**Background**
A state crop-protection service treats rice fields that are too wet or too small for tractors. It sprays them in one season and sows or fertilises them in the next. It wants one battery-powered spraying and spreading multirotor drone for both jobs, bought by tender and kept running by its own district depots.

**Goals**
- Carry 16 kg of payload at no more than 40 kg take-off mass.
- Hover for 0.16 h at 40 kg on one charge, and give 1.6 times that weight in thrust for 10 s.
- Spray at least 4 l/min, with droplet size set separately from flow.
- Hold at least 9 litres of granules. Sow at least 2 kg/min of paddy (0.58 kg/l) without breaking the seed, over a band 2 to 5 m wide.
- Follow a planned route to a few centimetres, hold height over the crop, and see obstacles ahead and behind.
- Change the battery without tools. Change between liquid and granules, or replace a damaged rotor arm, with hand tools at the field.

**Constraints**
- No more than 2.3 m square over the turning propellers. With the propellers off it must stand on a 1.5 m square load floor.
- The 16-litre liquid tank is bought separately and weighs 1 kg empty. It takes the place of the granule equipment, and its hose plugs onto a 12 mm self-sealing coupling from below.
- Landings of 3 g at full mass.
- Outdoor use in rain, dust, pesticide and fertiliser; IP67 for the electrics.
- 2,000 a year. This is a middle-priced product: price counts in the tender, but so do spares and repair time.
- The maker builds farm machinery. It has no composite lay-up, so such parts must be bought finished. Assembly is by hand on benches.

# The design

**What 40 kg asks of four rotors**

At 40 kg each rotor carries 40 × 9.81 / 4 = 98 N. The 1.6 times demand makes that 157 N for ten seconds. Hover time sets the propeller, because hover power falls as diameter grows.

I take bought 914 mm carbon propellers on a 1,103 mm square, which leaves 189 mm between neighbouring discs and a span of 2,017 mm. Each needs 4.2 N m at 2,400 rpm. The four draw 4 × 27.5 A × 44.4 V = 4.9 kW, and pumps, atomizers and sensors take 0.14 kW more. At 18 Ah a 12-cell pack would hold 799 Wh, less than the 804 Wh that 0.16 h takes. So it has 22 Ah, or 977 Wh, and lasts 0.194 h.

With 762 mm propellers, power would rise in the ratio of the diameters to 5.9 kW, and the time would drop to 0.163 h, so that 0.16 h would all but empty the pack. A six-rotor machine could fly on after losing a rotor. With the same tip gap inside 2.3 m, though, its propellers shrink to about 660 mm and total disc area falls from 2.6 to 2.1 m². The quadcopter wins, and I accept that a lost rotor means a lost aircraft. So the flight controller must be set to hold the aircraft inside a boundary and to stop the other three rotors when one is lost. The crew must keep people farther outside it than a falling aircraft can reach. That distance still has to be worked out, from the greatest height and speed, the wind and the time the controller takes to stop the rotors.

**Keeping the middle free for the load**

A central hub with four radial arms is the lightest frame, but it fills the place where the load belongs. I use two side beams and two crossbeams as an open cage. The hopper sits on top, the spreader hangs between and below the beams, the battery drops in behind and the main electronics sit in the nose. A full hopper's 12 kg of fertiliser lies roughly 55 mm ahead of the rotor centre. The 7.3 kg battery lies 157 mm behind it and works against both the hopper and the nose.

The beams are 30 × 96 mm 6061 extrusions with screw ports in the corners, so the 6 mm 7075 crossbeams bolt straight to their ends. Battery leads run inside the beams.

**Arms that don't fold**

With the propellers off, the pods' outer edges span about 1.27 m. That fits the load floor, so folding joints would add play and weight for nothing. Each arm is a 40 × 1.5 mm 6061 tube, clamped in a die-cast A380 socket with two pinch bolts and a lock screw.

On the longer rear arm the rotor's axis lies 586 mm beyond the socket. At 175 N the moment there is 103 N m, and on a section modulus of 1,680 mm³ that is 61 MPa, about a quarter of the yield stress. Across the beam, 175 N × 428 mm over bolt rows 60 mm apart puts about 620 N on each of two M5 bolts.

Bought carbon tube would save about 0.5 kg over the four arms and be stiffer. Aluminium is cheaper, and the shop can saw and drill it in a jig. The cost is that the arms pass their first bending mode as the rotors run up, so bells and propellers are balanced to G6.3. Stiffer carbon arms would lift that mode toward the speed at which the aircraft hovers with an empty tank, at 23.3 kg: 2,400 × √(23.3 / 40) = 1,830 rpm. With a 2 kg pod on a rigid root, the front arm's mode already comes to about 1,600 rpm, so its distance from flying speeds must be measured.

**A motor built into its pod**

The motor is a bought frameless outrunner rated at 4.5 N m, with 8 N m at peak. Hover needs 4.2 and full thrust of 175 N needs 7.6, so both fit on paper, by only 7% and 5%. Hover at 40 kg on a hot day must show that motor and speed controller stay cool enough. We turn the hub and bell ourselves from 6061. Two sealed 6001 bearings sit against shoulders in the hub, and a 420 stainless shaft is clamped through them by one nut.

Each pod also holds its speed controller, under a finned heat sink that runs out inside a louvred bumper. The rotor's own wash cools it, so there is no fan to clog.

**Liquid: drops set by speed, flow by pumps**

Pressure nozzles tie droplet size to flow. Instead, four peristaltic pumps of 1.4 l/min set the flow, and a 56 mm disc under each rotor sets the drops by its speed, up to 16,000 rpm. The discs hang about 210 mm below the blades, where the wash carries the spray down. The tank's hose meets a four-way manifold on the nose deck.

**Granules: a metered drop into an air jet**

A spinning-plate spreader is simpler, but its vanes strike every seed. Here a vaned roller meters and air carries. The roller's pockets hold about 97 cm³ a turn. At 40 rpm and 0.58 kg/l that is about 2.2 kg/min, and the 60 rpm gear motor has speed in hand. A brush strikes the pockets off, and below it the wall stands 7 mm from the vanes so that seed falls free. Two mixers keep the throat open.

Eight small fans feed one funnel, whose spout ends just ahead of the drop, and four fanned outlets spread the seed. The hopper holds 10.8 litres, with a floor that falls 35° from all sides.

The hexagon shaft lets the six-vaned roller sections sit only in 60° steps, so their vanes line up. Seed therefore drops in about four pulses a second, which may show as bands. If sowing trials show them, half the sections need bores turned by 30°.

**Processes for 2,000 a year**

- Covers, pod shells, legs and most spreader parts are injection moulded. The pod parts come four to an aircraft, which spreads the cost of their tools.
- The hopper is rotationally moulded in HDPE: one large hollow part from a cheap tool.
- Sockets, motor mounts, clamp caps and the controller lid are die-cast, then drilled and tapped where needed.
- The larger sheet parts are cut by laser, and bent where needed, so they need no dies of their own.
- Mouldings carry draft, and openings where mould halves meet lean 3° so that the steel doesn't scrape.

Each leg is two PA6-GF30 halves, vibration welded. Metal sleeves take the bolt load, because plastic alone would creep.

**Water, wires and finding the way**

The circuit boards are potted or shut in a sealed case, and the signal plugs are sealed; the covers only shed water. Each arm carries two power leads, a twisted bus cable and a spray hose inside the tube. The rear arms also carry coaxial cables for two satellite antennas 505 mm apart, which give position and heading. Bought radars look ahead, behind and down, and a camera looks down.

**Building and mending**

The cage comes first, then landing gear, nose deck, tail and battery bay. Each arm is built and tested on the bench with its pod, then clamped in and plugged in at the hub. It comes off the same way, once hopper and nose cover are off. The spreader is built aside and lifted in from below; the nose cover, hopper, battery and propellers follow.

**Check against the brief**

- Payload and take-off mass: missed. The aircraft is put at 25.8 kg with the spreader, so 23.3 kg with the tank and 39.3 kg with 16 kg of liquid. A rough sum of the parts and wiring comes out about 3 kg heavier, which is more than the 0.7 kg to spare, so a finished aircraft must be weighed. At least 2.3 kg must come out of cage, arm sockets, legs and pods, part by part, and more if the sealed pumps and plugs are heavier.
- Thrust: met on paper, 4 × 175 / 392 = 1.78. Whether a nearly empty pack keeps up the voltage for 10 s is to be tested.
- Hover: met on paper at 40 kg. With pumps, atomizers and sensors, 5.024 kW × 0.16 h = 804 Wh, which leaves 18% of the pack's 977 Wh. Real flights gain as the load is spread.
- Spray flow: met, 5.6 l/min by pump rating. Droplet size: to be tested.
- Hopper and sowing rate: met, 10.8 litres and 2.2 kg/min with full pockets at 40 rpm, or 3.4 at 60. Band width and seed damage: to be tested.
- Route, height and obstacles: sensors are fitted; accuracy is to be tested.
- Size: met, 2,017 mm turning and about 1.27 m with propellers off. The blade tips pass about 31 mm from the antenna radomes, which stand 496 mm from the rotor's axis. Full thrust leans the rotor toward them by 175 N × (496 mm)² / (2 × 69,000 MPa × 33,700 mm⁴) = 0.009 rad, or about 1 mm at blades 93 mm above the arm. A 3 g landing puts about 60 N on a 2 kg pod, and takes less even if the shock doubles it. At 476 mm the gap would be only 11 mm, which a clip that slips on its tube could use up.
- Battery: met; it latches in and plugs itself in.
- Changeover: missed as yet. Only four thumb screws, four M4 screws and one plug hold the granule equipment, but the nozzle hangs about 40 mm above the ground, and the spreader has to drop about 90 mm to come out under the nose. So two trestles 200 mm high, which still have to be designed, must be supplied with the aircraft and locked to its skids. The battery comes out before it is lifted on.
- Arm change: met at the front, with hand tools and new cable ties. Missed at the rear, where the antenna leads are glued to the frame and sealed at the flight controller, so a new arm needs fresh sealant. Each antenna lead must get a sealed coupling between the arm and the glue; its type, its place and its hold on the frame have to be worked out.
- Tank: the coupling is met. The tank's seat and fixings on the frame have to be worked out from the bought tank, then tested with it full.
- 3 g landing: to be tested. Shared by four legs, it stresses them to less than 30 MPa; uneven landings, the brackets and the welds need drop tests.
- IP67 and chemicals: missed at the arms' XT90 power plugs, which are not specified as sealed. A sealed connector for 27.5 A in hover and 66 A for 10 s must replace them, and its place on the hub board and in the potting has to be worked out. The rest is to be tested, first the pumps, the fans and the gear motors. These are bought in IP67 versions, whose size and mass must be checked against the model. The rotor motors and the battery are specified without IP67, which must be asked of their makers. The spreader's lead needs a sealed cap while it hangs unplugged. Some pesticide solvents crack polycarbonate, so the pod shells and windows need a more resistant plastic.
- Volume: not shown; the hours for 8,000 hubs, 8,000 bells and 2,000 assemblies a year have to be worked out. Cost: not costed; parts, tools, labour and spares must be, before the tender. Repair time: to be measured at a depot.

**Still overweight**

The model that follows doesn't have the lighter parts, the sealed power connector, the cap for the spreader's lead, the more resistant pod plastic, the antenna couplings, the trestles or the tank's seat yet. All of them hold up its release, and so does the distance at which people must stay.

design.py (build123d, millimetres) builds the pieces and their assembly, and ends with product, the parts list, where each made piece names the folder of its shop programs. Its other words: bodies: what moves as one, the first standing still; joins: how the copies of a body hold; joints: a tree, each at 0 in the pose drawn; holds_by: the pair that keeps a setting, or hand, or load; stops: copies that meet at the end of a range; order: each copy with the way it comes from, and how far; show: about six seconds of the product at work; yearly: how many are made in a year; spec: the ratings, loads, sizes and flows of such a product; drives: what moves each axis; tools: tool points with their payload; balances: it walks, flies, swims or balances; harnesses: wires and cables with their ends, holds and runs, cut to length. Part 1 of 4:

FILE: design.py
"""Farm quadcopter with rotary atomizers and an air-jet granule spreader. The nose points to +y."""
import math
from functools import cache
from itertools import accumulate

from build123d import *


# Supply and output
VOLTS, ROTOR_AMPS, PEAK_AMPS = 44.4, 27.5, 66  # each rotor: in hover at the greatest take-off weight of 40 kg, and for 10 s
# A rotor gives 98 N at 2400 rpm and 4.2 N m, and 175 N at 3200 rpm and 7.6 N m. Feed: 100 cm3 a turn at 40 rpm, 2.3 kg of paddy a minute.

# Fasteners
CLEAR = {2.5: 2.9, 3: 3.4, 4: 4.5, 5: 5.5, 6: 6.6}
PITCH = {2.5: 0.45, 3: 0.5, 4: 0.7, 5: 0.8, 6: 1}
PILOT, BOSS = 2.4, 6.2  # for 2.9 tapping screws
WELL, WELL_WALL = 6.6, 1.6  # recess for a small screw's head
SHELL = 2  # wall of the covers
CORNER_R, ROOT_R = 1.2, 0.5  # inside corners of mouldings: between walls, and at the roots of ribs and bosses
SHUT_OFF = 3  # lean of the mouths and holes at which a mould's halves shut on each other
BOARD, BOARD_HOLE = 1.6, 3.2
POTTING, POTTING_RIM = BOARD + 10, 0.8  # the compound's top, and its reach beyond a board's edge
TRAY_EDGE = 3  # outside radius round the floor of a potting tray
SEALED_PLUG = {3: (8.5, 9.1), 4: (8.5, 11.1), 6: (12.9, 9.9), 8: (12.6, 11.9)}  # JST JWPF headers by their pins; the compound stays out of their mouths

# Rotors and arms
ROTOR_XY, ARM_Z, DIHEDRAL = 551.5, 263, 2
SWEEP = {"front": 45, "rear": 53}  # of the arms, from x
CORNERS = [(1, "front"), (-1, "front"), (-1, "rear"), (1, "rear")]
AHEAD = {"front": 1, "rear": -1}
ARM_D, ARM_WALL, ARM_END = 40, 1.5, 31  # the tube ends so far short of the rotor's axis
GROMMET_D, GROMMET_BORE, GROMMET_SLIT, GROMMET_T, GROMMET_IN = 38, 11.5, 4, 8, 20
PROP_D, PROP_HUB_D, PROP_HUB_H, PROP_CIRCLE, PROP_PLATE_D, PROP_PLATE_T = 914, 48, 14, 30, 42, 3
PROP_ANGLES = (5, 10, 20, 80)
BLADE = [(10, 34, 12, 0), (30, 34, 11, 0), (60, 42, 11, 12), (105, 68, 9, 22), (165, 80, 7, 16), (240, 72, 6, 11), (320, 59, 5, 8), (395, 43, 4, 7), (440, 29, 3, 6), (PROP_D / 2, 16, 2, 6)]  # radius, chord, thickness, pitch

# Cage
BEAM_X, BEAM_Z, BEAM_W, BEAM_H = 109, 240, 30, 96
BEAM_WEB, BEAM_CHORD, BEAM_CORNER = 2, 4, 10
BEAM_LAND, BEAM_LAND_Z, BOLT_WAY = 4, 21, 9.5  # the outer web under the socket bolts, and the holes through which these go in
BEAM_OUT, BEAM_LOW, BEAM_TOP = BEAM_X + BEAM_W / 2, BEAM_Z - BEAM_H / 2, BEAM_Z + BEAM_H / 2
BEAM_END = {"front": 260, "rear": -230}
BEAM_PORTS = [(a * (BEAM_W - BEAM_CORNER) / 2, b * (BEAM_H - BEAM_CORNER) / 2) for a in (-1, 1) for b in (-1, 1)]
PORT_D, PORT_THREAD = 4.2, 16
ARM_SLOT, SLOT_R = (48, 28), 8  # cable way behind each socket
INNER_SLOTS = [(-213, -18, 22, 18), (-62, 18, 50, 22), (76, 2, 84, 34), (188, 18, 50, 22), (205, -18, 22, 18), (-42, -12, 22, 18), (168, -12, 22, 18)]  # y, z, length, height
BAY_SCREWS_Y, CRADLE_SCREWS_Y, HOOD_SCREW_Y = (-200, -118), (-93, 123), 228
TUB_SCREWS_Y, DECK_SCREWS_Y = (-60, 45), (185, 240)
CROSS_T, CROSS_SINK = 6, 11.2
TAIL_OUTLINE = [(0, 222, 0), (70, 222, 20), (90, 189, 3), (127, 189, 4), (127, 291, 4), (108, 296, 4), (100, 320, 5), (44, 320, 5), (38, 303, 3), (0, 303, 0)]
TAIL_WINDOWS = [(0, 262, 96, 44)]
FRONT_OUTLINE = [(0, BEAM_LOW, 0), (91, BEAM_LOW, 0), (93, 189, 0), (127, 189, 4), (135, 212, 8), (127, 235, 8), (127, 291, 4), (92, 291, 0), (90, 287, 0), (74, 287, 3), (66, 326, 6), (0, 326, 0)]
FRONT_WINDOWS = [(0, 286, 96, 42), (-76, 266, 16, 24), (76, 266, 16, 24)]

# Arm sockets
SOCKET_LENGTH, SOCKET_SEAT = {"front": 105, "rear": 125}, {"front": 27, "rear": 34}
SOCKET_D, SOCKET_WAY = 47.5, 36
FOOT_T, FOOT_HEEL, FOOT_TOE, FOOT_HALF = 4.5, -50, 68, (41, 37)
FOOT_BOLTS = [(t, y) for t in (-25, 40) for y in (-30, 30)]
EAR_REACH, EAR_HALF, EAR_GAP, EAR_BOLT_X, EAR_BOLTS = 32, 14, 7, -26, (11, 35)  # bolts: back from the mouth; they take 3 N m
EAR_RELIEF = (23.6, 18.5)  # from there outward the ears stand so far apart
LOCK_X, LOCK_BACK, SOCKET_RIB = 26, 25, 4

# Landing gear
SKID_X, SKID_Z, SKID_D, SKID_WALL, SKID_GRIP, SKID_PAD, LEAN = 248, 16, 20, 1.5, 44, 14.5, 26
LEG_OUT, LEG_PAD, LEG_WALL, LEG_BOLT_PITCH = 24, 18, 2.4, 36  # bolt line beyond the crossbeam; half thickness there
LEG_BOLT_S = {"front": 260, "rear": 284}  # up the leg from the skid
LEG_SLEEVE, LEG_WASHER = (10, 1.5), (18, 6.4, 1.6)  # the tube that takes a bolt's preload; ISO 7093 M6
LEG_ROWS = {"front": [(-95, 0, 13, 13, 11), (30, 0, 16.5, 16.5, 13.7), (54, 63, 16, 15, 9), (0, 213, 21, 17, 8), (0, 294, 21, 17, 8)],
            "rear": [(-60, 0, 13, 13, 11), (65, 0, 16.5, 16.5, 13.7), (94, 70, 16, 15, 9), (0, 240, 21, 17, 8), (0, 316, 21, 17, 8)]}  # out, up, half width, half thickness, edge radius
BRACKET_L, BRACKET_PAD, BRACKET_WALL, BRACKET_EYE = 40, 8, 3, 5.5
BRACKET_EYES = [(-31, 5.5), (31, 5.5), (0, 21)]

# Motor mount, about the point where arm and rotor axis meet
MOUNT_BACK, MOUNT_FRONT, MOUNT_HALF, MOUNT_TOP, MOUNT_WALL, MOUNT_DECK, MOUNT_NOSE = -31, 47, 33, 22, 2.5, 3, 4.5
SADDLE_BACK, SADDLE_D, CAP_GAP, CLAMP_LUG, CLAMP_W, PEG_X, PEG_D = -68, 48, 4, 11, 60, -50, 5
CLAMP_SCREWS = [(x, y) for x in (-58, -41) for y in (-25, 25)]  # they take 1.5 N m
CLAMP_CORES = [(x, y) for x in (-49.5, -33.5) for _, y in CLAMP_SCREWS[:2]]  # cored holes that keep the lugs sound
POD_SCREWS = [(x, y) for x in (-20, 12) for y in (-41.5, 41.5)]
ESC_SCREWS = [(x, y) for x in (-8, 24) for y in (-31, 31)]
PHASE_X, PHASE_SLOT, PHASE_LEADS_Y, PHASE_LEAD_HOLE = 36, (9, 26), (-8.2, 0, 8.2), 5.3
SINK_X, SINK_HALF, SINK_BASE, SINK_RAIL, FIN_H, FIN_T, FIN_PITCH, FINS = (-13, 78), 35, 2.75, 8, 12, 1.5, 6.5, 9
PAD_X, PAD_T, PAD_GAP, ESC_X, ESC_NOTCH, ESC_LEADS, ESC_CAN_BASE = (1, 30), 1, 0.75, (-30, 43), 12, (-7, 6), 17
ESC_PLUGS, ESC_CANS = {"J3": (3, -5, 18.5, 90), "J4": (4, -5, -18.5, 270)}, [(-20.7, 23.5), (-20.7, -23.5)]  # pins, x, y, turn; capacitors
SINK_SLOT, SINK_SLOTS = 10, [(PHASE_X, 28, FIN_H + 0.5), (ESC_PLUGS["J3"][1], 52, -1.25)]  # x, length and top of the way for the phase leads, and of the relief over the plugs' pins
AIR_WAY = (57, 15)  # the notch in the mount's nose, through which the fins reach into the bumper

# Rotor motor
HUB_FLANGE_D, HUB_FLANGE_T, HUB_COLUMN_D, HUB_SEAT_D, HUB_BORE, HUB_TOP, HUB_CIRCLE = 54, 7, 37, 34, 25, 72, 45
MAIN_BEARING, SEAT_FIT, JOURNAL_PLAY = (12, 28, 8), 0.025, 0.01  # 6001-2RS C3, on g6 and in P6, which stays tight to 95 C, with retaining compound
BEARING_Z = (29.5, 64)
STATOR_D, STATOR_Z, STATOR_H, STATOR_SLOTS, END_TURNS = 86, 46, 20, 24, 4
RING_D, RING_BORE, RING_Z, RING_H, MAGNETS, MAGNET_T = 95, 87, 44, 24, 28, 2
BELL_D, BELL_LOW, BELL_TOP, BELL_WEB, BELL_EDGE, BELL_BOSS_D, PROP_Z = 98, 28, 78, 3, 7, 40, 86
BELL_VENTS, BELL_VENT_D, BELL_VENT_CIRCLE = 8, 16, 62
SHAFT_LOW, SHAFT_HEAD_D, SHAFT_HEAD_T, SPIGOT_D, SPIGOT_H = 23, 20, 3, 10, 8
SHAFT_PITCH, SHAFT_THREAD, SHAFT_NUT = 1, 7.5, (18, 6)  # ISO 4035 M12 x 1; at 18 N m it clamps bell, collar, inner rings and spacer against the head

# Pod shells. Rows: height, back, front, half width, half width of the back and of the front face, corner radius
SEAM = -3
POD_RIM = (SEAM, -76, 66, 54, 23, 33, 14)
POD_ROWS = {1: [POD_RIM, (19, -74.5, 64.5, 52.5, 21, 32, 14), (26, -71, 58, 49, 16, 29, 14)],
            -1: [(-51, -28, 28, 28, 12, 12, 24), (-29, -72, 51, 45, 13, 22, 18), (-17, -74.5, 64, 52.5, 20, 31, 14), POD_RIM]}
NECK_BACK, NECK_D, POD_MOUTH_D = -84, 45, 58
WINDOW_X, WINDOW_Z, WINDOW_Y, WINDOW_T, WINDOW_PLAY = (-38, 14), (-11, 15), 51.5, 3, 0.15
BUMPER_Z, BUMPER_BACK, BUMPER_DEPTH, BUMPER_GAP, BUMPER_SCREW = (-15, 17), -23, 38, 84, (36, 8)
LOUVRES, LOUVRE_W, LOUVRE_PITCH, LOUVRE_FROM = 5, 7, 10.5, 14
LOUVRE_WALL = 2.6  # roof and floor thicken toward the louvres, so that their inner faces lean 3 degrees
BUMPER_ROWS = [(BUMPER_BACK, 57, 0, 5), (-18, 56.8, 0.1, 5.2), (0, 54, 0.4, 6), (22, 46, 1, 7), (32, 39, 2.5, 8), (36, 32, 4.5, 8), (BUMPER_DEPTH, 24, 7, 8)]  # depth, half width, drawn in above and below, radius
POD_VENTS, VENT_D = [(36, y) for y in (-12, -4, 4, 12)], 4
BLISTER_X, BLISTER_W, BLISTER_H = (41, 58), 48, 1.5  # under the bumper

# Atomizer
STEM_TOP, STEM_NECK, STEM_LOW, STEM_FLARE_D, STEM_D, STEM_FLOOR = -51, -68, -110, 56, 36, 2.5
STEM_CIRCLE, FEED_X, FEED_D, FEED_Z = 39, -12.5, 4.5, (-113, -58)  # the hose's 4 mm bore stretches over the tube
SPINNER_D, SPINNER_H, SPINNER_SCREWS = 20, 34, [(0, -7), (0, 7)]
DISC_D, DISC_Z, DISC_T, DISC_HUB_D, DISC_HUB_H, DISC_RIBS = 56, -120, 2, 8, 6, 18

# Antennas; heights above the arm
ANTENNA_BACK = 496  # from the rotor; the blade tips pass 31 mm from the radome
CLIP_D, CLIP_L, CLIP_SCREW_Y, CLIP_GAP = 45, 44, 29, 0.5
COAX_GROOVE = (4, 3.5)  # width and depth, inside the clip
TOWER_D, TOWER_TOP, WHIP_D, WHIP_LOW, COAX_HOLE = 35, 56, 17, 103, 8
RADOME = [(22, 52), (21.7, 62), (11.7, 72), (10.8, 120)]  # radius, height

# Battery and bay
BAY_Y, BAY_HALF, BAY_LOW, BAY_STEP, BAY_WALL, BAY_DRAFT = (-221, -93), 93, 92, (-128, 240), 2.2, 0.7
BAY_WINDOW = (-174, 160, 50, 76)  # y, z, length, height
BAY_RIB_X, BAY_RIB_W, BAY_RIB_H, BAY_LEDGE_Z = (-68, 68), 14, 4, (101, 103.2)  # on its back
BATTERY_Y, BATTERY_HALF, BATTERY_TOP, BATTERY_PLAY = (-215.5, -98.5), 87, 372, 0.3
RAMP_X, RAMP_T, RAMP_TOE = (-60, 60), 2.4, 10  # ribs that lead the pack's foot off the step and past the blades
PLUG_Y, PLUG_BODY, PLUG_NOSE, PLUG_SCREWS_X = -111, (84, 22, 22), (56, 10, 16), (-35, 35)
PLUG_BLADE, PLUG_BLADES_X, PLUG_PINS_Y = (22, 3, 12), (-15, 15), (-3, 0, 3)  # width, thickness, height above the nose; data pins

# Nose and tail
NOSE_ROWS = [(BEAM_LOW, 192, 432, 90, 80, 52, 10), (290, 196, 408, 86, 76, 47, 10), (326, 198, 345, 76, 66, 48, 10), (340, 206, 300, 62, 52, 44, 10)]
NOSE_FLANK, NOSE_SCREW = 72, (78, 385)
DECK_T, DECK_Y, DECK_RISE = 3, (160, 408), 232
DECK_LIP, TIE_X, TIE_Y, TIE_SLOT, TIE_BRIDGE = 138, (-72, -44, 0, 44, 72), 145, (3, 6), 6
TAIL_HALF, TAIL_Z, TAIL_DEPTH, TAIL_SCREWS = 60, (224, 302), 60, [(x, z) for x in (-67, 67) for z in (232, 282)]
RADAR, RADAR_EARS, TAIL_RADAR_Z, NOSE_RADAR_Z = (64, 38, 20), (-38, 38), 276, 214
GROUND_RADAR, GROUND_RADAR_AT, CAMERA, CAMERA_AT = (56, 56, 20), (-26, 300), (36, 56, 24), (30, 300)
SENSOR_SCREWS, SENSOR_LEAD_Y = [(-12, 21), (12, -21)], 20
PUMP_X, PUMP_Z, PUMP_HEAD, PUMP_MOTOR, PUMP_EAR, PUMP_BARB = (-60, -20, 20, 60), 222, (38, 22), (25, 50), 23, (9, 10)
MANIFOLD, MANIFOLD_Y, MANIFOLD_BARBS_X, MANIFOLD_BARB_Z, MANIFOLD_SCREWS_X, COUPLING = (112, 14, 26), 180, (-48, -16, 16, 48), 20, (-32, 32), (12, 16)
HUB_BOARD, HUB_BOARD_Z, HUB_STANDOFF = (130, 72), 288, 6
HUB_POWER_Y, HUB_BATTERY_X, HUB_ARM_X, HUB_CONVERTERS = -14, (58, -58), (30, -30, -43, 43), {"+24V": (-38, 11), "+24P": (22, 11)}
CONVERTER_COIL, CONVERTER_CANS = (19.2, 4), {8: (16, 18.5), 10: (1, 18)}  # from the converter's chip; capacitors by diameter
HUB_PLUGS = {"J3": (8, 56.5, 5.5, 0), "J4": (4, -56, 3.5, 90), "J5": (6, 0, -10, 0), "J6": (3, -56, 13.5, 90),
             **{f"J2{n}": (3, x, y, 0) for n, (x, y) in enumerate(((17, -19.5), (-17, -19.5), (-17, -8), (17, -8)), 1)},
             **{f"J3{n}": (4, x, -30, 90) for n, x in enumerate((-47, -20, 20, 47), 1)}}
XT90, POWER_PITCH, BATTERY_PITCH, POWER_HOLE = (21, 10), 10.9, 14, 5.2
HUB_SCREWS = [(x, y) for x in (-59, 59) for y in (-31, 31)]
FC_BOARD, FC_Y, FC_BASE_H, FC_LID_H, FC_FIN_H, FC_PASTE, DAMPER = (96, 68), 362, 5, 9, 7, 6, 10
FC_SCREWS = [(x, y) for x in (-44, 44) for y in (-30, 30)]
FC_FEET = [(x, y) for x in (-54, 54) for y in (-20, 6)]
FC_WINDOW, FC_COAX_X, FC_VENT = (0, -23.5, 76, 13), (34, 26), (3, 10, 0.3)  # vent: hole, and its membrane's diameter and thickness
FC_PLUGS = {f"J{n}": (count, x, FC_WINDOW[1], 0) for n, (count, x) in enumerate(((8, 15.5), (4, 3), (4, -7.5), (4, -18)), 1)}

# Hopper
CRADLE_T, CRADLE_X, CRADLE_EAR_L, CRADLE_EAR, CRADLE_BEND = 2, (97, 156), 130, 26, 65
HOPPER_LOW, HOPPER_WALL, HOPPER_SLOPE = BEAM_TOP + CRADLE_T, 2.5, 35  # the floor falls so steeply from all sides; it holds 10.8 litres
HOPPER_WAIST = (345, -90, 231, 156, 112, 92, 28)
HOPPER_BELLY = [(230, -86, 235, 152, 110, 92, 28), HOPPER_WAIST]
HOPPER_ROWS = [HOPPER_WAIST, (376, -89, 230, 155, 111, 91, 28), (400, -87, 228, 120, 90, 82, 28), (434, -82, 222, 92, 68, 66, 26), (442, -73, 213, 80, 60, 58, 24)]
THROAT_Z, THROAT_HALF, THROAT_R = (242, 252), (51, 39), 10
HOPPER_FOOT_X, HOPPER_FOOT_L, HOPPER_FOOT_T, HOPPER_SCREW = (104, 151), 144, 4, (134, 86)  # the screws: across, and fore and aft of the throat
CLINCH_NUT = (6.4, 0.9, 8.7, 2)  # M5: shank and body, each with its height
FILLER_Y, FILLER_D, FILLER_CAP_D, FILLER_CAP_H, FILLER_DIP, CAP_LOBES = 0, 94, 116, 15, 8, 8
NOTCH_W, NOTCH_D, NOTCH_R, LUG_W, LUG_D, LUG_STOP, LUG_RAMP = 35, 106, 2, 34, 101.4, 3.5, (12, 1.6)  # bayonet
GASKET_BORE, GASKET_T, GASKET_GAP = 107, 4, 3

# Spreader
FEED_Y, ROLLER_Z, ROLLER_D, ROLLER_CHAMFER, VANES, VANE_ROOT = 15, 168, 50, 0.5, 6, 1.5
MIXER_Y, MIXER_Z, MIXER_D = 25, 214, 40
AXLES = [(0, ROLLER_Z), (-MIXER_Y, MIXER_Z), (MIXER_Y, MIXER_Z)]
CHAMBER_HALF, FEEDER_WALL, MOUTH_HALF, MOUTH_TOP, TROUGH_Z, DROP_HALF = 40, 2.5, 52, 250, (178, 196), 12
DUCT_Y, DUCT_Z = (-62, 45), (122, 139)
FEEDER_LUGS = [(-59, 225), (59, 225), (-37, 146), (37, 146)]
FEEDER_POSTS, FEEDER_DOWELS, DOWEL = [(-30, 240), (30, 240), (0, 130)], [(0, 240), (-30, 131)], (4, 10)
FEED_BEARING, FEED_SEAL, FEED_BEARING_X = (12, 21, 5), (12, 19, 5), 48.2  # 6801
HEX, HEX_RELIEF_CIRCLE, SECTION_L, SECTIONS, FEED_SHAFT_HALF = 14, 14, 19.8, 4, 53.5
WIPER, WIPER_R, WIPER_PLAY, WIPER_ANGLE, WIPER_POCKET = (16, 4), 1.2, 1.1, 18, 1.2  # play: at the seam, from where the seat narrows
CHUTE = [(32, 186), (32, 155), (17, 138)]  # below the brush the wall stands a granule and a half off the vanes
PLATE_X, PLATE_T, PLATE_Y, PLATE_TOP, FLANGE_X = 53.5, 3, (-62, 65), 246, 73
PLATE_FEET, FOOT_W, PLATE_SCREW_X = (-49, 51), 12, 67
GEARBOX, GEARBOX_END, GEAR_CAN, GEAR_SHAFT = (58, 40, 33), 18, (31.5, 52), (8, 7, 15, 12)  # shaft: diameter, over the flat, length, length of the flat
GEARBOX_HOLES, GEAR_BOSS, SOCKET_PLAY = [(x, y) for x in (-30, 10) for y in (-14, 14)], (13, 2), 0.2
FAN, FAN_T, FAN_Y, FAN_Z = 40, 28, 95, 161.5
FAN_PLACES = [((i - 1.5) * (FAN + 0.1), (j - 0.5) * (FAN + 0.1)) for i in range(4) for j in range(2)]
FAN_LEAD_Z, SPOUT_Y, FUNNEL_SCREWS_Z, FAN_SEAT = 180, 19, (136, 160), 6
GUARD_T, GUARD_SCREWS = 1.5, [(x, z) for x in (-86.5, 86.5) for z in (-22, 22)]
FEED_BOARD, FEED_BOARD_Z, FEED_STANDOFF, FEED_TRAY_SCREWS = (116, 48), 220, 4, [(-PLATE_SCREW_X, -10), (PLATE_SCREW_X, -10)]
FEED_PLUGS = {f"J{n}": (count, x, 16.5, 0) for n, (count, x) in enumerate(((8, -8.5), (4, 46), (4, 19), (4, -20.5), (4, -47.5), (6, -34), (6, 32.5), (6, 6)), 1)}  # inlet, fans, gear motors: each kind has its own pin count
FEED_CANS = [(-44, -12), (44, -12)]
TUB_Y, TUB_HALF, TUB_LOW, TUB_OPENING = (-104, 90), 93.5, 116, (-86, -60, 74)
NOZZLE_DEPTH, NOZZLE_SCREW_Z = 20, 134
NOZZLE_OUTLINE = [(0, 143, 0), (44, 143, 3), (44, 122, 3), (91, 68, 0), (65, 40, 0), (43, 78, 0.8), (41, 78, 0.8), (50, 39, 0), (4, 38, 0), (1, 82, 0.8), (0, 82, 0)]
NOZZLE_CHANNELS = [[(1, 141), (19, 141), (19, 122, 3), (39, 78, 3), (50, 30), (6.6, 30), (3, 84, 3), (1, 86, 3)],
                   [(21, 141), (42, 141), (42, 121, 3), (95, 60), (71, 34), (44, 80, 3), (40.3, 80, 2), (21, 122.5, 3)]]
HANDLE_Y, HANDLE_L, HANDLE_Z, HANDLE_WALL, HANDLE_SCREWS = 66, 40, 160, 2.5, [(-4, 0), (9, 0)]
HANDLE_OUTLINE = [(0, 16), (35, 16, 4), (39, -5, 2), (52, -5, 2), (58, 3, 1), (61, 1, 1), (48, -20, 4), (16, -11, 6), (0, -12)]
HANDLE_HOLLOW = [(3, 13.5, 1.5), (33, 13.5, 1.5), (37, -7.5, 4), (52.5, -7.5, 1.5), (47, -17, 1.5), (16, -8.5, 8), (3, -9.3, 1.5)]

CUT, KEEP = Mode.SUBTRACT, Mode.INTERSECT
FLIP = Rot(180, 0, 0)


# ---------------------------------------------------------------- sketches and features used throughout

def rounded(points):
    """A face through corners (x, y) or (x, y, radius)."""
    spots, corners = [Vector(p[0], p[1]) for p in points], []
    for k, (p, here) in enumerate(zip(points, spots)):
        a, b = (spots[k - 1] - here).normalized(), (spots[(k + 1) % len(spots)] - here).normalized()
        half = math.acos(max(-1, a.dot(b))) / 2
        if len(p) > 2 and p[2]:
            leg = p[2] / math.tan(half)
            corners.append([here + a * leg, here + (a + b).normalized() * (p[2] / math.sin(half) - p[2]), here + b * leg])
        elif half < math.radians(89.99):
            corners.append([here])
    edges = []
    for corner, following in zip(corners, corners[1:] + corners[:1]):
        edges += [Edge.make_three_point_arc(*corner)] if len(corner) == 3 else []
        edges.append(Edge.make_line(corner[-1], following[0]))
    face = Face(Wire(edges))
    return face if face.normal_at().Z > 0 else rounded(points[::-1])


def both_sides(half):
    """An outline from its right half, which starts and ends on the middle line."""
    return half[1:-1] + [(-p[0], *p[1:]) for p in half[-2:0:-1]]


def oblong(xs, ys, r=0):
    return rounded([(xs[0], ys[0], r), (xs[1], ys[0], r), (xs[1], ys[1], r), (xs[0], ys[1], r)])


def about(size, middle=0):
    return middle - size / 2, middle + size / 2


def inset(span, by):
    return span[0] + by, span[1] - by


def slope(angle):
    return math.tan(math.radians(angle))


def polar(d, count, start=0):
    return [(d / 2 * math.cos(a), d / 2 * math.sin(a)) for a in (math.radians(start + 360 * k / count) for k in range(count))]


def prism(face, z0, z1, draft=0):
    """A sketch extruded from z0 to z1, and narrowing on the way by the draft."""
    face = Pos(0, 0, z0) * (face if z1 > z0 else face.mirror(Plane.XY))
    if not draft:
        return Solid.extrude(face, (0, 0, z1 - z0))
    wire = face.outer_wire()
    far = Pos(0, 0, z1 - z0) * wire.offset_2d(-abs(z1 - z0) * slope(draft), kind=Kind.INTERSECTION)
    return Solid.make_loft([wire, far], ruled=True)


def block(xs, ys, zs, r=0, draft=0):
    return prism(oblong(xs, ys, r), *zs, draft)


def pins(places, d, z0, z1, draft=0):
    """Round bosses or holes along z: d across at z0, and narrowing toward z1 by the draft."""
    h, way = abs(z1 - z0), (0, 0, math.copysign(1, z1 - z0))
    planes = [Plane((x, y, z0), x_dir=(0.6, 0.8, 0), z_dir=way) for x, y in places]
    return Compound([Solid.make_cone(d / 2, d / 2 - h * slope(draft), h, p) if draft else Solid.make_cylinder(d / 2, h, p) for p in planes])


def pin(d, z0, z1, draft=0):
    return pins([(0, 0)], d, z0, z1, draft).solid()


def turned(profile):
    """Corners (radius, z) or (radius, z, fillet), revolved about z."""
    return Solid.revolve(Plane.XZ * rounded(profile), 360, Axis.Z)


def hexagon(flats, r=0):
    return rounded([(x, y, r) for x, y in polar(flats / math.cos(math.radians(30)), 6)])


def creases(body, inside=True):
    """A body's sharp inside edges, or its sharp outside ones."""
    sides = {}
    for face in body.faces():
        for edge in face.edges():
            sides.setdefault(edge, []).append(face.normal_at(edge @ 0.5))
    return ShapeList(edge for edge, normals in sides.items() if normals[0].cross(normals[-1]).dot(edge % 0.5) * (-1 if inside else 1) > 0.1)


def hollow_corners(sketch):
    """A sketch's sharp inside corners."""
    edges = sketch.face().outer_wire().order_edges()
    return [sketch.vertices().sort_by_distance(a @ 1)[0] for a, b in zip(edges, [*edges[1:], edges[0]])
            if (a % 1).get_angle(b % 0) > 5 and sketch.face().is_inside(a @ 1 + (a % 1 - b % 0) * 0.1)]


def flowing(rows, blend, count, sizes):
    """Rows at even steps along the given ones, with each turn blended; the first so many sizes measure the way."""
    gap = lambda a, b: math.dist(a[:sizes], b[:sizes])
    mix = lambda a, b, t: [u + (v - u) * t for u, v in zip(a, b)]
    fine = [rows[0]]
    for a, b, c in zip(rows, rows[1:], rows[2:]):
        p, q = mix(b, a, min(0.49, blend / gap(a, b))), mix(b, c, min(0.49, blend / gap(b, c)))
        fine += [mix(mix(p, b, k / 40), mix(b, q, k / 40), k / 40) for k in range(41)]
    fine.append(rows[-1])
    run = [0, *accumulate(gap(a, b) for a, b in zip(fine, fine[1:]))]
    out = []
    for s in (run[-1] * k / (count - 1) for k in range(count)):
        i = max(j for j in range(len(run) - 1) if run[j] <= s)
        out.append(mix(fine[i], fine[i + 1], (s - run[i]) / (run[i + 1] - run[i])))
    return out


def skin(rows, wall=0, shut=(False, True), blend=12, flank=45, sizes=6):
    """A smooth body through eight-sided sections (z, back, front, half width, half back, half front, radius).
    With a wall it is the room inside, with a floor or a roof where it is shut."""
    ways = [math.radians(a) for a in (0, flank, 90, 135, 180)]
    reach = lambda k, x, y: x * math.cos(ways[k]) + y * math.sin(ways[k])
    rows = [(z, front, reach(1, front, nose), half, reach(3, back, tail), -back, r) for z, back, front, half, tail, nose, r in rows]
    rows = flowing(rows, blend, 14, sizes)
    if wall:
        rates = [[(v - u) / (b[0] - a[0]) for u, v in zip(a, b)] for a, b in zip([rows[0], *rows], [*rows[1:], rows[-1]])]
        rows = [(row[0], *(v - wall * math.hypot(1, p) for v, p in zip(row[1:], rate[1:]))) for row, rate in zip(rows, rates)]
    sections = []
    for z, *sides, r in rows:
        half = [((p * math.sin(b) - q * math.sin(a)) / math.sin(b - a), (q * math.cos(a) - p * math.cos(b)) / math.sin(b - a), r)
                for p, q, a, b in zip(sides, sides[1:], ways, ways[1:])]
        sections.append(Pos(0, 0, z) * rounded(half + [(x, -y, r) for x, y, r in half[::-1]]).outer_wire())
    body = Solid.make_loft(sections)
    for end, keep in ((0, Keep.TOP), (-1, Keep.BOTTOM)):
        if wall and shut[end]:
            body = body.split(Plane.XY.offset(rows[end][0] + (-wall if end else wall)), keep)
    return body


def folded(points, t):
    """The section of a strip bent at an inner radius of t; the metal lies left of the line through the points."""
    spots = [Vector(*p) for p in points]
    ways = [(b - a).normalized() for a, b in zip(spots, spots[1:])]
    near, far = [], []
    for spot, a, b in zip(spots, [ways[0], *ways], [*ways, ways[-1]]):
        across, turn = Vector(-a.Y - b.Y, a.X + b.X) * (t / (1 + a.dot(b))), a.cross(b).Z
        radii = (0, 0) if abs(turn) < 1e-9 else (2 * t, t) if turn > 0 else (t, 2 * t)
        near.append((spot.X, spot.Y, radii[0]))
        far.append((spot.X + across.X, spot.Y + across.Y, radii[1]))
    return rounded(near + far[::-1])


# ---------------------------------------------------------------- frames

ALONG_X, ALONG_Y = Plane.YZ.location, Plane.XZ.location  # sketches (y, z) extruded to +x, and (x, z) extruded to -y


def pod_frame(side, end):
    heading = AHEAD[end] * (SWEEP[end] if side > 0 else 180 - SWEEP[end])
    return Pos(side * ROTOR_XY, AHEAD[end] * ROTOR_XY, ARM_Z) * Rot(0, 0, heading)


ARM_TILT = Rot(0, -DIHEDRAL, 0)
ARM_AXIS = ARM_TILT * ALONG_X  # in the pod: z outward along the tube, y up


def arm_span(end):
    """From the rotor's axis along the arm to the side beam."""
    return (ROTOR_XY - BEAM_OUT) / math.sin(socket_angle(end))


def socket_angle(end):
    return math.asin(math.cos(math.radians(SWEEP[end])) * math.cos(math.radians(DIHEDRAL)))


def socket_frame(side, end):
    root = Plane(pod_frame(side, end) * ARM_AXIS * Pos(0, 0, -arm_span(end)))
    outward = Vector(side, 0, 0)
    return Plane(root.origin, x_dir=outward - root.z_dir * outward.dot(root.z_dir), z_dir=root.z_dir).location


def foot_frame(end):
    """In the socket: z square to the beam, x toward the foot's toe."""
    a = socket_angle(end)
    return Plane((0, 0, 0), x_dir=(-math.sin(a), 0, math.cos(a)), z_dir=(math.cos(a), 0, math.sin(a))).location


def leg_y(end):
    return BEAM_END[end] + AHEAD[end] * (CROSS_T + LEG_OUT)


def leg_frame(side, end):
    """x along the skid away from the middle, y up the leg."""
    out, up = Vector(0, AHEAD[end], 0), Vector(-side * math.sin(math.radians(LEAN)), 0, math.cos(math.radians(LEAN)))
    return Plane((side * SKID_X, leg_y(end), SKID_Z), x_dir=out, z_dir=out.cross(up)).location


def leg_face(side, end):
    """As the leg's frame, with z outboard."""
    return leg_frame(side, end) * Rot(0, 0 if side == AHEAD[end] else 180, 0)


def bracket_frame(side, end):
    """On the crossbeam: z away from it, y from the leg's pad inboard."""
    pad, out = Plane(leg_face(side, end) * Pos(0, LEG_BOLT_S[end], -LEG_PAD)), Vector(0, AHEAD[end], 0)
    return Plane(pad.origin - out * LEG_OUT, x_dir=out.cross(pad.z_dir), z_dir=out).location


def cross_frame(end):
    """The crossbeam's inner face; z points outward, y up."""
    return Pos(0, BEAM_END[end], 0) * Rot(0, 0, 180 if end == "front" else 0) * ALONG_Y


def seats(frames, places, z, down=False):
    """Places for fasteners in each frame, with the head up or down."""
    return [frame * Pos(x, y, z) * (FLIP if down else Location()) for frame in frames for x, y in places]


# ---------------------------------------------------------------- cage

def beam_section():
    w, h, x, z = BEAM_W / 2 - BEAM_WEB, BEAM_H / 2 - BEAM_CHORD, BEAM_W / 2 - BEAM_CORNER + 1, BEAM_H / 2 - BEAM_CORNER + 1
    with BuildSketch() as section:
        RectangleRounded(BEAM_W, BEAM_H, 3)
        add(rounded(both_sides([(0, -h), (x, -h, 1), (x, -z, 2), (w, -z, 1), (w, z, 1), (x, z, 2), (x, h, 1), (0, h)])), mode=CUT)
        for way in (1, -1):
            add(oblong((BEAM_W / 2 - BEAM_LAND, w + 1), sorted((way * BEAM_LAND_Z, way * (z + 1))), 0.5))
        with Locations(BEAM_PORTS):
            Circle(PORT_D / 2, mode=CUT)
    return section.sketch


def beam_bolts():
    places = [p.position for end in SWEEP for p in seats([socket_frame(1, end) * foot_frame(end)], FOOT_BOLTS, 0)]
    return [(p.Y, p.Z - BEAM_Z) for p in places]


def beam_outer_slots():
    return [(p.Y, p.Z - BEAM_Z, *ARM_SLOT) for p in (socket_frame(1, end).position for end in SWEEP)]


BEAM_TAPS = {1: (*BAY_SCREWS_Y, *CRADLE_SCREWS_Y, HOOD_SCREW_Y), -1: (*TUB_SCREWS_Y, *DECK_SCREWS_Y)}


@cache
def make_right_beam():
    """A box section with four screw ports; the battery leads run inside it."""
    with BuildPart() as beam:
        extrude(Plane.XZ.offset(-BEAM_END["front"]) * beam_section(), BEAM_END["front"] - BEAM_END["rear"])
        for end, y in BEAM_END.items():
            add(ALONG_Y * pins(BEAM_PORTS, 5, -y, -y + AHEAD[end] * PORT_THREAD), mode=CUT)
        for way, slots in ((1, beam_outer_slots()), (-1, INNER_SLOTS)):
            with BuildSketch(Plane.YZ):
                for y, z, length, height in slots:
                    with Locations((y, z)):
                        RectangleRounded(length, height, SLOT_R)
            extrude(amount=way * BEAM_W, mode=CUT)
        add(ALONG_X * pins(beam_bolts(), CLEAR[5], 0, BEAM_W), mode=CUT)
        add(ALONG_X * pins(beam_bolts(), BOLT_WAY, 0, -BEAM_W), mode=CUT)
        for way, places in BEAM_TAPS.items():
            add(pins([(0, y) for y in places], 4, 0, way * BEAM_H), mode=CUT)
    return beam.part


def mirrored(piece, plane):
    with BuildPart() as other:
        mirror(piece, about=plane)
    return other.part


def make_left_beam():
    return mirrored(make_right_beam(), Plane.YZ)


CROSS_SCREWS = [(side * BEAM_X + x, BEAM_Z + z) for side in (1, -1) for x, z in BEAM_PORTS]
PUMP_SCREWS = [(x, PUMP_Z + z) for x in PUMP_X for z in (-PUMP_EAR, PUMP_EAR)]


def crossbeam_taps(end):
    eyes = [(p.position.X, p.position.Z) for p in seats([bracket_frame(side, end) for side in (1, -1)], BRACKET_EYES, 0)]
    return {5: eyes, 4: TAIL_SCREWS} if end == "rear" else {5: eyes, 3: PUMP_SCREWS + [(x, HUB_BOARD_Z + z) for x, z in HUB_SCREWS]}


def crossbeam_blank(end):
    with BuildSketch() as blank:
        add(rounded(both_sides(TAIL_OUTLINE if end == "rear" else FRONT_OUTLINE)))
        for x, z, w, h in TAIL_WINDOWS if end == "rear" else FRONT_WINDOWS:
            with Locations((x, z)):
                RectangleRounded(w, h, CROSS_T, mode=CUT)
        if end == "front":
            with Locations([(x, PUMP_Z) for x in PUMP_X]):
                Circle(PUMP_MOTOR[0] / 2 + 0.5, mode=CUT)
    return blank.sketch


def crossbeam(end):
    with BuildPart() as plate:
        extrude(crossbeam_blank(end), CROSS_T)
        with Locations([(x, z, CROSS_T) for x, z in CROSS_SCREWS]):
            CounterSinkHole(CLEAR[5] / 2, CROSS_SINK / 2, counter_sink_angle=90)
        for d, places in crossbeam_taps(end).items():
            add(pins(places, d, 0, CROSS_T), mode=CUT)
    return plate.part


def make_front_crossbeam():
    return crossbeam("front")


def make_tail_crossbeam():
    return crossbeam("rear")


def socket_casting(end):
    """A ribbed, slit barrel along z on a slanted foot, before it is bored and drilled."""
    mouth, foot, low = SOCKET_LENGTH[end], foot_frame(end), FOOT_HEEL
    with BuildPart() as socket:
        add(pin(SOCKET_D, mouth, low, -0.6))
        add(block((-EAR_REACH, 0), about(2 * EAR_HALF), (mouth, low), 2, -0.6))
        add(block((0, LOCK_X), about(10), (mouth - 8, low), 1, -0.6))
        for way in (1, -1):
            with BuildSketch(Plane.XY.offset(-5)):
                add(oblong(about(SOCKET_RIB + 1), sorted((way * 15, way * FOOT_HALF[1]))))
            with BuildSketch(Plane.XY.offset(mouth - 20)):
                add(oblong(about(SOCKET_RIB - 1.5), sorted((way * 15, way * (SOCKET_D / 2 + 1)))))
            loft(ruled=True)
        split(bisect_by=Plane(foot * Pos(0, 0, 1)))
        add(foot * prism(rounded([(FOOT_HEEL, -FOOT_HALF[0]), (FOOT_TOE, -FOOT_HALF[1], 22), (FOOT_TOE, FOOT_HALF[1], 22), (FOOT_HEEL, FOOT_HALF[0])]), 0, FOOT_T))
        split(bisect_by=Plane.YZ.offset((foot * Pos(FOOT_HEEL, 0, FOOT_T)).position.X - 1), keep=Keep.BOTTOM)  # a land for the gate
        for x, width, r in ((0, EAR_GAP, 0), (*EAR_RELIEF, 1.5)):
            slit = block((-EAR_REACH - 5, -x), about(width), (mouth, 0), r, 0.6)
            add(slit.split(Plane(foot * Pos(0, 0, FOOT_T))), mode=CUT)
        add(pin(ARM_D - 0.6, mouth, SOCKET_SEAT[end], 0.6), mode=CUT)
        add(pin(SOCKET_WAY, SOCKET_SEAT[end], low, -2), mode=CUT)
    return socket.part


def socket_ear_bolts(end):
    return [(EAR_BOLT_X, SOCKET_LENGTH[end] - back) for back in EAR_BOLTS]


def socket(end):
    mouth = SOCKET_LENGTH[end]
    with BuildPart() as part:
        add(socket_casting(end))
        add(pin(ARM_D + 0.04, mouth, SOCKET_SEAT[end]), mode=CUT)
        add(foot_frame(end) * pins(FOOT_BOLTS, CLEAR[5], 0, FOOT_T), mode=CUT)
        add(ALONG_Y * pins(socket_ear_bolts(end), CLEAR[5], -2 * EAR_HALF, 2 * EAR_HALF), mode=CUT)
        add(ALONG_X * pins([(0, mouth - LOCK_BACK)], 5, 0, LOCK_X + 2), mode=CUT)
    return part.part


def make_front_socket():
    return socket("front")


def make_rear_socket():
    return socket("rear")


def arm_holes(end):
    """Holes in the tube: place along it, diameter, and the side they are drilled from."""
    lock = SOCKET_LENGTH[end] - LOCK_BACK - arm_span(end)
    ways = [((pod_frame(side, end) * ARM_AXIS).inverse() * socket_frame(side, end)).x_axis.direction for side in (1, -1)]
    holes = [(PEG_X, PEG_D + 0.3, (0, -1, 0)), *((lock, PEG_D + 0.3, way) for way in ways)]
    return holes + [(-ANTENNA_BACK, COAX_HOLE, (way, 0, 0)) for way in (1, -1) if end == "rear"]  # at the sides, where thrust doesn't stress the wall


def arm(end):
    with BuildPart() as tube:
        with BuildSketch(Plane.XY.offset(-ARM_END)):
            Circle(ARM_D / 2)
            Circle(ARM_D / 2 - ARM_WALL, mode=CUT)
        extrude(amount=ARM_END + SOCKET_SEAT[end] - arm_span(end))
        for z, d, way in arm_holes(end):
            add(Plane((0, 0, z), z_dir=way) * pin(d, 0, ARM_D), mode=CUT)
    return tube.part


def make_front_arm():
    return arm("front")


def make_rear_arm():
    return arm("rear")


def ring(d, bore, z0, z1):
    with BuildPart() as part:
        with BuildSketch(Plane.XY.offset(z0)):
            Circle(d / 2)
            Circle(bore / 2, mode=CUT)
        extrude(amount=z1 - z0)
    return part.part


def make_arm_grommet():
    """It opens to go round the loom, and closes as it is squeezed into the tube's end. It is drawn as cut"""
    with BuildPart() as grommet:
        add(ring(GROMMET_D, GROMMET_BORE, *about(GROMMET_T)))
        add(block((0, GROMMET_D), about(GROMMET_SLIT), about(GROMMET_T)), mode=CUT)
    return grommet.part


def make_edge_grommet(length, height):
    """A U strip laid round a window in a beam's inner web."""
    with BuildPart() as grommet:
        add(block(about(length), about(height), about(BEAM_WEB), SLOT_R))
        for way in (1, -1):
            add(block(about(length + 2), about(height + 2), (way * BEAM_WEB / 2, way * (BEAM_WEB / 2 + 1)), SLOT_R + 1))
        add(block(about(length - 3), about(height - 3), about(BEAM_WEB + 2), SLOT_R - 1.5), mode=CUT)
    return grommet.part


# ---------------------------------------------------------------- landing gear

def leg_skin(end, wall=0):
    """Half of a leg above its middle plane, with 1 mm more below it."""
    rows = [(x, y, a - wall, b - wall, r - wall) for x, y, a, b, r in LEG_ROWS[end]]
    rows[0], rows[-1] = (rows[0][0] + wall, *rows[0][1:]), (rows[-1][0], rows[-1][1] - wall, *rows[-1][2:])
    rows, sections = flowing(rows, 45, 26, 2), []
    for k, (x, y, a, b, r) in enumerate(rows):
        before, after = rows[max(k - 1, 0)], rows[min(k + 1, len(rows) - 1)]
        way = Vector(after[0] - before[0], after[1] - before[1]).normalized()
        lean = Vector(0, 0, slope(2) * ((k == len(rows) - 1) - (k == 0)))
        top = a - b * slope(3)
        section = rounded([(-a, -1), (a, -1), (top, b, r), (-top, b, r)]).outer_wire()
        sections.append(Plane((x, y, 0), x_dir=(-way.Y, way.X, 0), z_dir=way + lean) * section)
    return Solid.make_loft(sections)


def leg_bolts(end):
    return [(0, LEG_BOLT_S[end] + s) for s in about(LEG_BOLT_PITCH)]


def skid_bolt_x(end):
    return LEG_ROWS[end][0][0] + SKID_GRIP / 2


def skid_seat(end):
    toe = LEG_ROWS[end][0][0]
    return ALONG_X * turned([(0, toe - 20), (SKID_D / 2 + 0.1, toe - 20), (SKID_D / 2 + 0.1, toe + SKID_GRIP), (0, toe + SKID_GRIP + 0.4)])


@cache
def leg_half(end):
    toe, roof, r = LEG_ROWS[end][0][0], LEG_ROWS[end][-1][3] - LEG_WALL + 0.1, LEG_SLEEVE[0] / 2 + LEG_WALL
    boss = turned([(0, -2), (r, -2), (r + 0.3, roof, CORNER_R), (r + 2, roof), (r + 2, LEG_PAD), (0, LEG_PAD)])
    with BuildPart() as room:
        add(leg_skin(end, LEG_WALL))
        add(block((toe - 5, toe + SKID_GRIP + 2), about(40), (-2, 20), draft=-1), mode=CUT)
        fillet(creases(room.part, inside=False).filter_by_position(Axis.Z, 0, LEG_PAD), CORNER_R)
        with Locations(leg_bolts(end)):
            add(boss, mode=CUT)
    with BuildPart() as half:
        add(leg_skin(end))
        add(room.part, mode=CUT)
        add(pins(leg_bolts(end), LEG_WASHER[0] + 2, LEG_PAD - 2, LEG_PAD, 10))
        add(pins([(skid_bolt_x(end), 0)], 10, SKID_D / 2 + 1, SKID_PAD, 10))
        split(bisect_by=Plane.XY)
        add(skid_seat(end), mode=CUT)
        add(pins(leg_bolts(end), LEG_SLEEVE[0] + 0.1, LEG_PAD, 0, -0.6), mode=CUT)
        add(pins([(skid_bolt_x(end), 0)], CLEAR[4], SKID_PAD, 0, -1), mode=CUT)
    return half.part


def make_front_leg_half_a():
    return leg_half("front")


def make_front_leg_half_b():
    return mirrored(leg_half("front"), Plane.XY)


def make_rear_leg_half_a():
    return leg_half("rear")


def make_rear_leg_half_b():
    return mirrored(leg_half("rear"), Plane.XY)


def make_leg_sleeve():
    d, wall = LEG_SLEEVE
    return ring(d, d - 2 * wall, -LEG_PAD, LEG_PAD)


SKID_BOLTS_Y = [leg_y(end) + AHEAD[end] * skid_bolt_x(end) for end in ("rear", "front")]
SKID_Y = inset(SKID_BOLTS_Y, 1 - SKID_GRIP / 2)


def make_skid():
    with BuildPart() as skid:
        with BuildSketch(Plane.XZ.offset(-SKID_Y[1])):
            Circle(SKID_D / 2)
            Circle(SKID_D / 2 - SKID_WALL, mode=CUT)
        extrude(amount=SKID_Y[1] - SKID_Y[0])
        add(pins([(0, y) for y in SKID_BOLTS_Y], CLEAR[4], -SKID_D, SKID_D), mode=CUT)
    return skid.part


def bracket_section():
    (left, low), (right, _), (_, apex) = BRACKET_EYES
    with BuildSketch() as section:
        add(rounded([(left, 0), (right, 0), (right, low + 4), (0, apex + 4), (left, low + 4)]))
        add(rounded([(left + 4, BRACKET_PAD, 1), (right - 4, BRACKET_PAD, 1), (0, apex + 4 - BRACKET_WALL - 0.5)]), mode=CUT)
        with Locations(BRACKET_EYES):
            Circle(BRACKET_EYE)
            Circle(CLEAR[5] / 2, mode=CUT)
    return section.sketch


def make_leg_bracket():
    with BuildPart() as bracket:
        extrude(bracket_section(), BRACKET_L)
        add(ALONG_Y * pins([(s, LEG_OUT) for s in about(LEG_BOLT_PITCH)], 6, 0, -BRACKET_EYES[2][1]), mode=CUT)
    return bracket.part


# ---------------------------------------------------------------- motor mount and speed controller

HUB_SCREW_PLACES, PROP_SCREWS, STEM_SCREWS = polar(HUB_CIRCLE, 4, 45), polar(PROP_CIRCLE, 4, 45), polar(STEM_CIRCLE, 3)
BUMPER_FRAME = Pos(MOUNT_FRONT, 0, 0) * ARM_AXIS
BUMPER_SCREWS = [(way * BUMPER_SCREW[0], BUMPER_SCREW[1]) for way in (-1, 1)]


def mount_form(wall=0):
    """The tray under the motor, and the saddle on the arm."""
    with BuildPart() as form:
        add(ARM_AXIS * pin(SADDLE_D - 2 * wall, SADDLE_BACK - 2, MOUNT_BACK + 2))
        add(block((SADDLE_BACK + wall, 0), about(2 * SADDLE_D), (0, SADDLE_D), draft=2), mode=KEEP)
        add(block(inset((MOUNT_BACK, MOUNT_FRONT), wall), about(2 * (MOUNT_HALF - wall)), (0, MOUNT_TOP - wall), 6, DIHEDRAL))
    return form.part


def air_way():
    return block((PHASE_X, MOUNT_FRONT + 5), about(AIR_WAY[0]), (0, AIR_WAY[1]), draft=3)


def mount_casting():
    with BuildPart() as mount:
        add(mount_form())
        add(block((SADDLE_BACK + 2, MOUNT_BACK + 8), about(CLAMP_W), (0, CLAMP_LUG), 5, 3))
        add(block((MOUNT_FRONT - MOUNT_NOSE - 1, MOUNT_FRONT), about(2 * BUMPER_SCREW[0] + 10), (0, BUMPER_SCREW[1] + 4.5), 1, DIHEDRAL))
        for x in {x for x, _ in POD_SCREWS}:
            add(block(about(9, x), about(2 * POD_SCREWS[1][1] + 9), (0, MOUNT_DECK), 4, 3))
        add(pins(ESC_SCREWS, 7.5, 0, 12, 3))
        tray = block((MOUNT_BACK + MOUNT_WALL, MOUNT_FRONT - MOUNT_NOSE), about(2 * (MOUNT_HALF - MOUNT_WALL)), (0, MOUNT_TOP - MOUNT_DECK), 4, 2.5)
        add(tray - pins(ESC_SCREWS, 6, 0, MOUNT_TOP, -2), mode=CUT)
        add(ARM_AXIS * pin(ARM_D, SADDLE_BACK - 5, -ARM_END), mode=CUT)
        add(ARM_AXIS * pin(ARM_D - 5, -ARM_END, MOUNT_BACK + 6), mode=CUT)
        add([air_way(), pins(CLAMP_CORES, 5.5, 0, CLAMP_LUG - MOUNT_WALL, 3), pins(CLAMP_SCREWS, 3.2, 0, CLAMP_LUG - MOUNT_WALL, 1.5)], mode=CUT)
        add(block(about(PHASE_SLOT[0], PHASE_X), about(PHASE_SLOT[1]), (MOUNT_TOP, MOUNT_TOP - 4), 4, -5), mode=CUT)
    return mount.part


ESC_THREAD = 8


def make_motor_mount():
    with BuildPart() as mount:
        add(mount_casting())
        add(pins(CLAMP_SCREWS, 4, 0, CLAMP_LUG), mode=CUT)
        add(pins(ESC_SCREWS, 3, 0, ESC_THREAD), mode=CUT)
        add(pins(ESC_SCREWS, 2.5, 0, ESC_THREAD + 1.5), mode=CUT)
        add(pins(POD_SCREWS, CLEAR[3], 0, MOUNT_DECK), mode=CUT)
        add(pins(HUB_SCREW_PLACES, CLEAR[4], MOUNT_TOP - MOUNT_DECK, MOUNT_TOP), mode=CUT)
        add(BUMPER_FRAME * pins(BUMPER_SCREWS, 3, 1, -MOUNT_NOSE - 2), mode=CUT)
    return mount.part


CAP_X = (SADDLE_BACK + 2, -ARM_END - 2)


def cap_form(wall=0):
    with BuildPart() as form:
        add(ARM_AXIS * pin(SADDLE_D - 2 * wall, SADDLE_BACK - 2, MOUNT_BACK + 2))
        add(block(inset(CAP_X, wall), about(2 * SADDLE_D), (-CAP_GAP, -SADDLE_D), draft=2), mode=KEEP)
    return form.part


def make_lead_grommet():
    with BuildPart() as grommet:
        with BuildSketch():
            RectangleRounded(*PHASE_SLOT, 4)
            with Locations([(0, y) for y in PHASE_LEADS_Y]):
                Circle(PHASE_LEAD_HOLE / 2, mode=CUT)
        extrude(amount=MOUNT_DECK)
    return grommet.part


def cap_holes():
    return pins(CLAMP_SCREWS + CLAMP_CORES[:2], CLEAR[4], -CAP_GAP - CLAMP_LUG, -CAP_GAP, -3)


def make_clamp_cap():
    """It draws the arm into the mount's saddle; its peg sets the motor upright."""
    with BuildPart() as cap:
        add(cap_form())
        add(block(inset(CAP_X, 0.5), about(CLAMP_W), (-CAP_GAP, -CAP_GAP - CLAMP_LUG), 5, 3))
        add(ARM_AXIS * pin(ARM_D, SADDLE_BACK - 5, 0), mode=CUT)
        floor = (ARM_TILT * Pos(PEG_X, 0, -ARM_D / 2)).position
        add(pins([(floor.X, 0)], PEG_D + 0.2, floor.Z - 1, floor.Z + 1.8, 5))
        add(cap_holes(), mode=CUT)
    return cap.part

def sink_section():
    with BuildSketch() as section:
        add(oblong(about(2 * SINK_HALF), (-SINK_BASE - PAD_GAP, 0), 0.5))
        add(oblong(about(2 * (SINK_HALF - SINK_RAIL)), (-SINK_BASE - PAD_GAP, -SINK_BASE)), mode=CUT)
        with GridLocations(FIN_PITCH, 0, FINS, 1):
            add(oblong(about(FIN_T), (-1, FIN_H), 0.5))
    return section.sketch


def make_heat_sink():
    """Its fins run out under the bumper's louvres, into the rotor's wash."""
    with BuildPart() as sink:
        extrude(Plane.YZ.offset(SINK_X[0]) * sink_section(), SINK_X[1] - SINK_X[0])
        add(pins(ESC_SCREWS, CLEAR[3], 0, -2 * SINK_BASE), mode=CUT)
        for x, length, top in SINK_SLOTS:
            with BuildSketch(Plane((x, 0, -SINK_BASE))):
                SlotOverall(length, SINK_SLOT, rotation=90)
            extrude(amount=SINK_BASE + top, mode=CUT)
    return sink.part


PAD_Y, ESC_FRAME = about(2 * (SINK_HALF - SINK_RAIL) - 1), Pos(0, 0, -SINK_BASE - PAD_GAP) * FLIP


def make_thermal_pad():
    with BuildPart() as pad:
        extrude(oblong(PAD_X, PAD_Y, 2), PAD_T)
    return pad.part


def bare_board(outline, screws, d=0, leads=()):
    with BuildPart() as board:
        with BuildSketch():
            add(outline)
            with Locations(screws):
                Circle(BOARD_HOLE / 2, mode=CUT)
        extrude(amount=BOARD)
        if leads:
            add(pins(leads, d, 0, BOARD), mode=CUT)
    return board.part


def plug_bodies(plugs):
    return [Pos(x, y) * Rot(0, 0, turn) * block(*map(about, SEALED_PLUG[count]), (BOARD, POTTING)) for count, x, y, turn in plugs.values()]


def esc_outline(more=0):
    """The arm's leads come in through the notch."""
    half = [(ESC_X[1] + more, SINK_HALF + more, 3), (ESC_X[0] - more / 2, SINK_HALF + more, 1), (ESC_X[0] - more / 2, ESC_NOTCH - more, 1), (SINK_X[0] - more, ESC_NOTCH - more, 2)]
    return rounded(half + [(x, -y, r) for x, y, r in half[::-1]])


def make_speed_controller():
    return bare_board(esc_outline(), ESC_SCREWS, 3.6, [(PHASE_X, y) for y in PHASE_LEADS_Y])


def make_pod_potting():
    """Poured in a dam round the speed controller and its soldered leads. The small parts and wires in it are not cut out"""
    with BuildPart() as potting:
        add(prism(esc_outline(POTTING_RIM), -PAD_GAP, POTTING))
        add([prism(esc_outline(), 0, BOARD), block(PAD_X, PAD_Y, (-PAD_GAP, 0), 2), ESC_FRAME.inverse() * make_heat_sink()], mode=CUT)
        add([*plug_bodies(ESC_PLUGS), pins(ESC_SCREWS, WELL, -PAD_GAP, POTTING)], mode=CUT)
        add([block(about(ESC_CAN_BASE, x), about(ESC_CAN_BASE, y), (BOARD, POTTING)) for x, y in ESC_CANS], mode=CUT)
    return potting.part


# ---------------------------------------------------------------- rotor motor

SHAFT_R, SEAT_R, BEARING_W = MAIN_BEARING[0] / 2, (MAIN_BEARING[1] - SEAT_FIT) / 2, MAIN_BEARING[2]
BELL_ROOF, HEAD_Z, SHOULDERS = BELL_TOP - BELL_WEB, PROP_Z - SHAFT_HEAD_T - 0.2, (BEARING_Z[0] + BEARING_W, BEARING_Z[1])
# Turned profiles (radius, height, fillet), each from its lower end upward
HUB_OUTSIDE = [(HUB_FLANGE_D / 2 - 0.5, MOUNT_TOP), (HUB_FLANGE_D / 2, MOUNT_TOP + 0.5), (HUB_FLANGE_D / 2, MOUNT_TOP + HUB_FLANGE_T),
               (HUB_COLUMN_D / 2, MOUNT_TOP + HUB_FLANGE_T, 1), (HUB_COLUMN_D / 2, STATOR_Z), (HUB_SEAT_D / 2 - 0.02, STATOR_Z),
               (HUB_SEAT_D / 2 - 0.02, HUB_TOP - 1), (HUB_SEAT_D / 2 - 0.6, HUB_TOP)]
HUB_LOWER_SEAT = [(SEAT_R + 0.9, MOUNT_TOP), (SEAT_R + 0.5, MOUNT_TOP + 0.4), (SEAT_R + 0.5, BEARING_Z[0] - 1.5), (SEAT_R, BEARING_Z[0] - 0.5), (SEAT_R, SHOULDERS[0]), (HUB_BORE / 2, SHOULDERS[0])]
HUB_UPPER_SEAT = [(HUB_BORE / 2, SHOULDERS[1]), (SEAT_R, SHOULDERS[1]), (SEAT_R, HUB_TOP - 0.6), (SEAT_R + 0.4, HUB_TOP)]
BELL_OUTSIDE = [(BELL_D / 2, BELL_LOW), (BELL_D / 2, BELL_TOP, BELL_EDGE), (BELL_BOSS_D / 2, BELL_TOP, 2), (BELL_BOSS_D / 2, PROP_Z - 0.5), (BELL_BOSS_D / 2 - 0.5, PROP_Z)]
BELL_INSIDE = [(RING_D / 2 + 0.4, BELL_LOW), (RING_D / 2, BELL_LOW + 1), (RING_D / 2, RING_Z + RING_H), (RING_D / 2 - 2, RING_Z + RING_H),
               (RING_D / 2 - 2, BELL_ROOF, 3), (SHAFT_R, BELL_ROOF), (SHAFT_R, HEAD_Z - 0.7), (SHAFT_R + 0.7, HEAD_Z), (SHAFT_HEAD_D / 2 + 0.5, HEAD_Z), (SHAFT_HEAD_D / 2 + 0.5, PROP_Z)]
JOURNAL_R, SHAFT_PRESS_R = SHAFT_R - JOURNAL_PLAY / 2, SHAFT_R + 0.02
SHAFT_JOURNAL = [(SHAFT_R - 0.7, SHAFT_LOW), (JOURNAL_R, SHAFT_LOW + 0.7), (JOURNAL_R, BELL_ROOF), (SHAFT_PRESS_R, BELL_ROOF + 0.5), (SHAFT_PRESS_R, HEAD_Z, 0.6), (SHAFT_HEAD_D / 2, HEAD_Z)]
SHAFT_SPIGOT = [(SHAFT_HEAD_D / 2, HEAD_Z + SHAFT_HEAD_T), (SPIGOT_D / 2 - 0.05, HEAD_Z + SHAFT_HEAD_T), (SPIGOT_D / 2 - 0.05, PROP_Z + SPIGOT_H - 1), (SPIGOT_D / 2 - 0.6, PROP_Z + SPIGOT_H)]
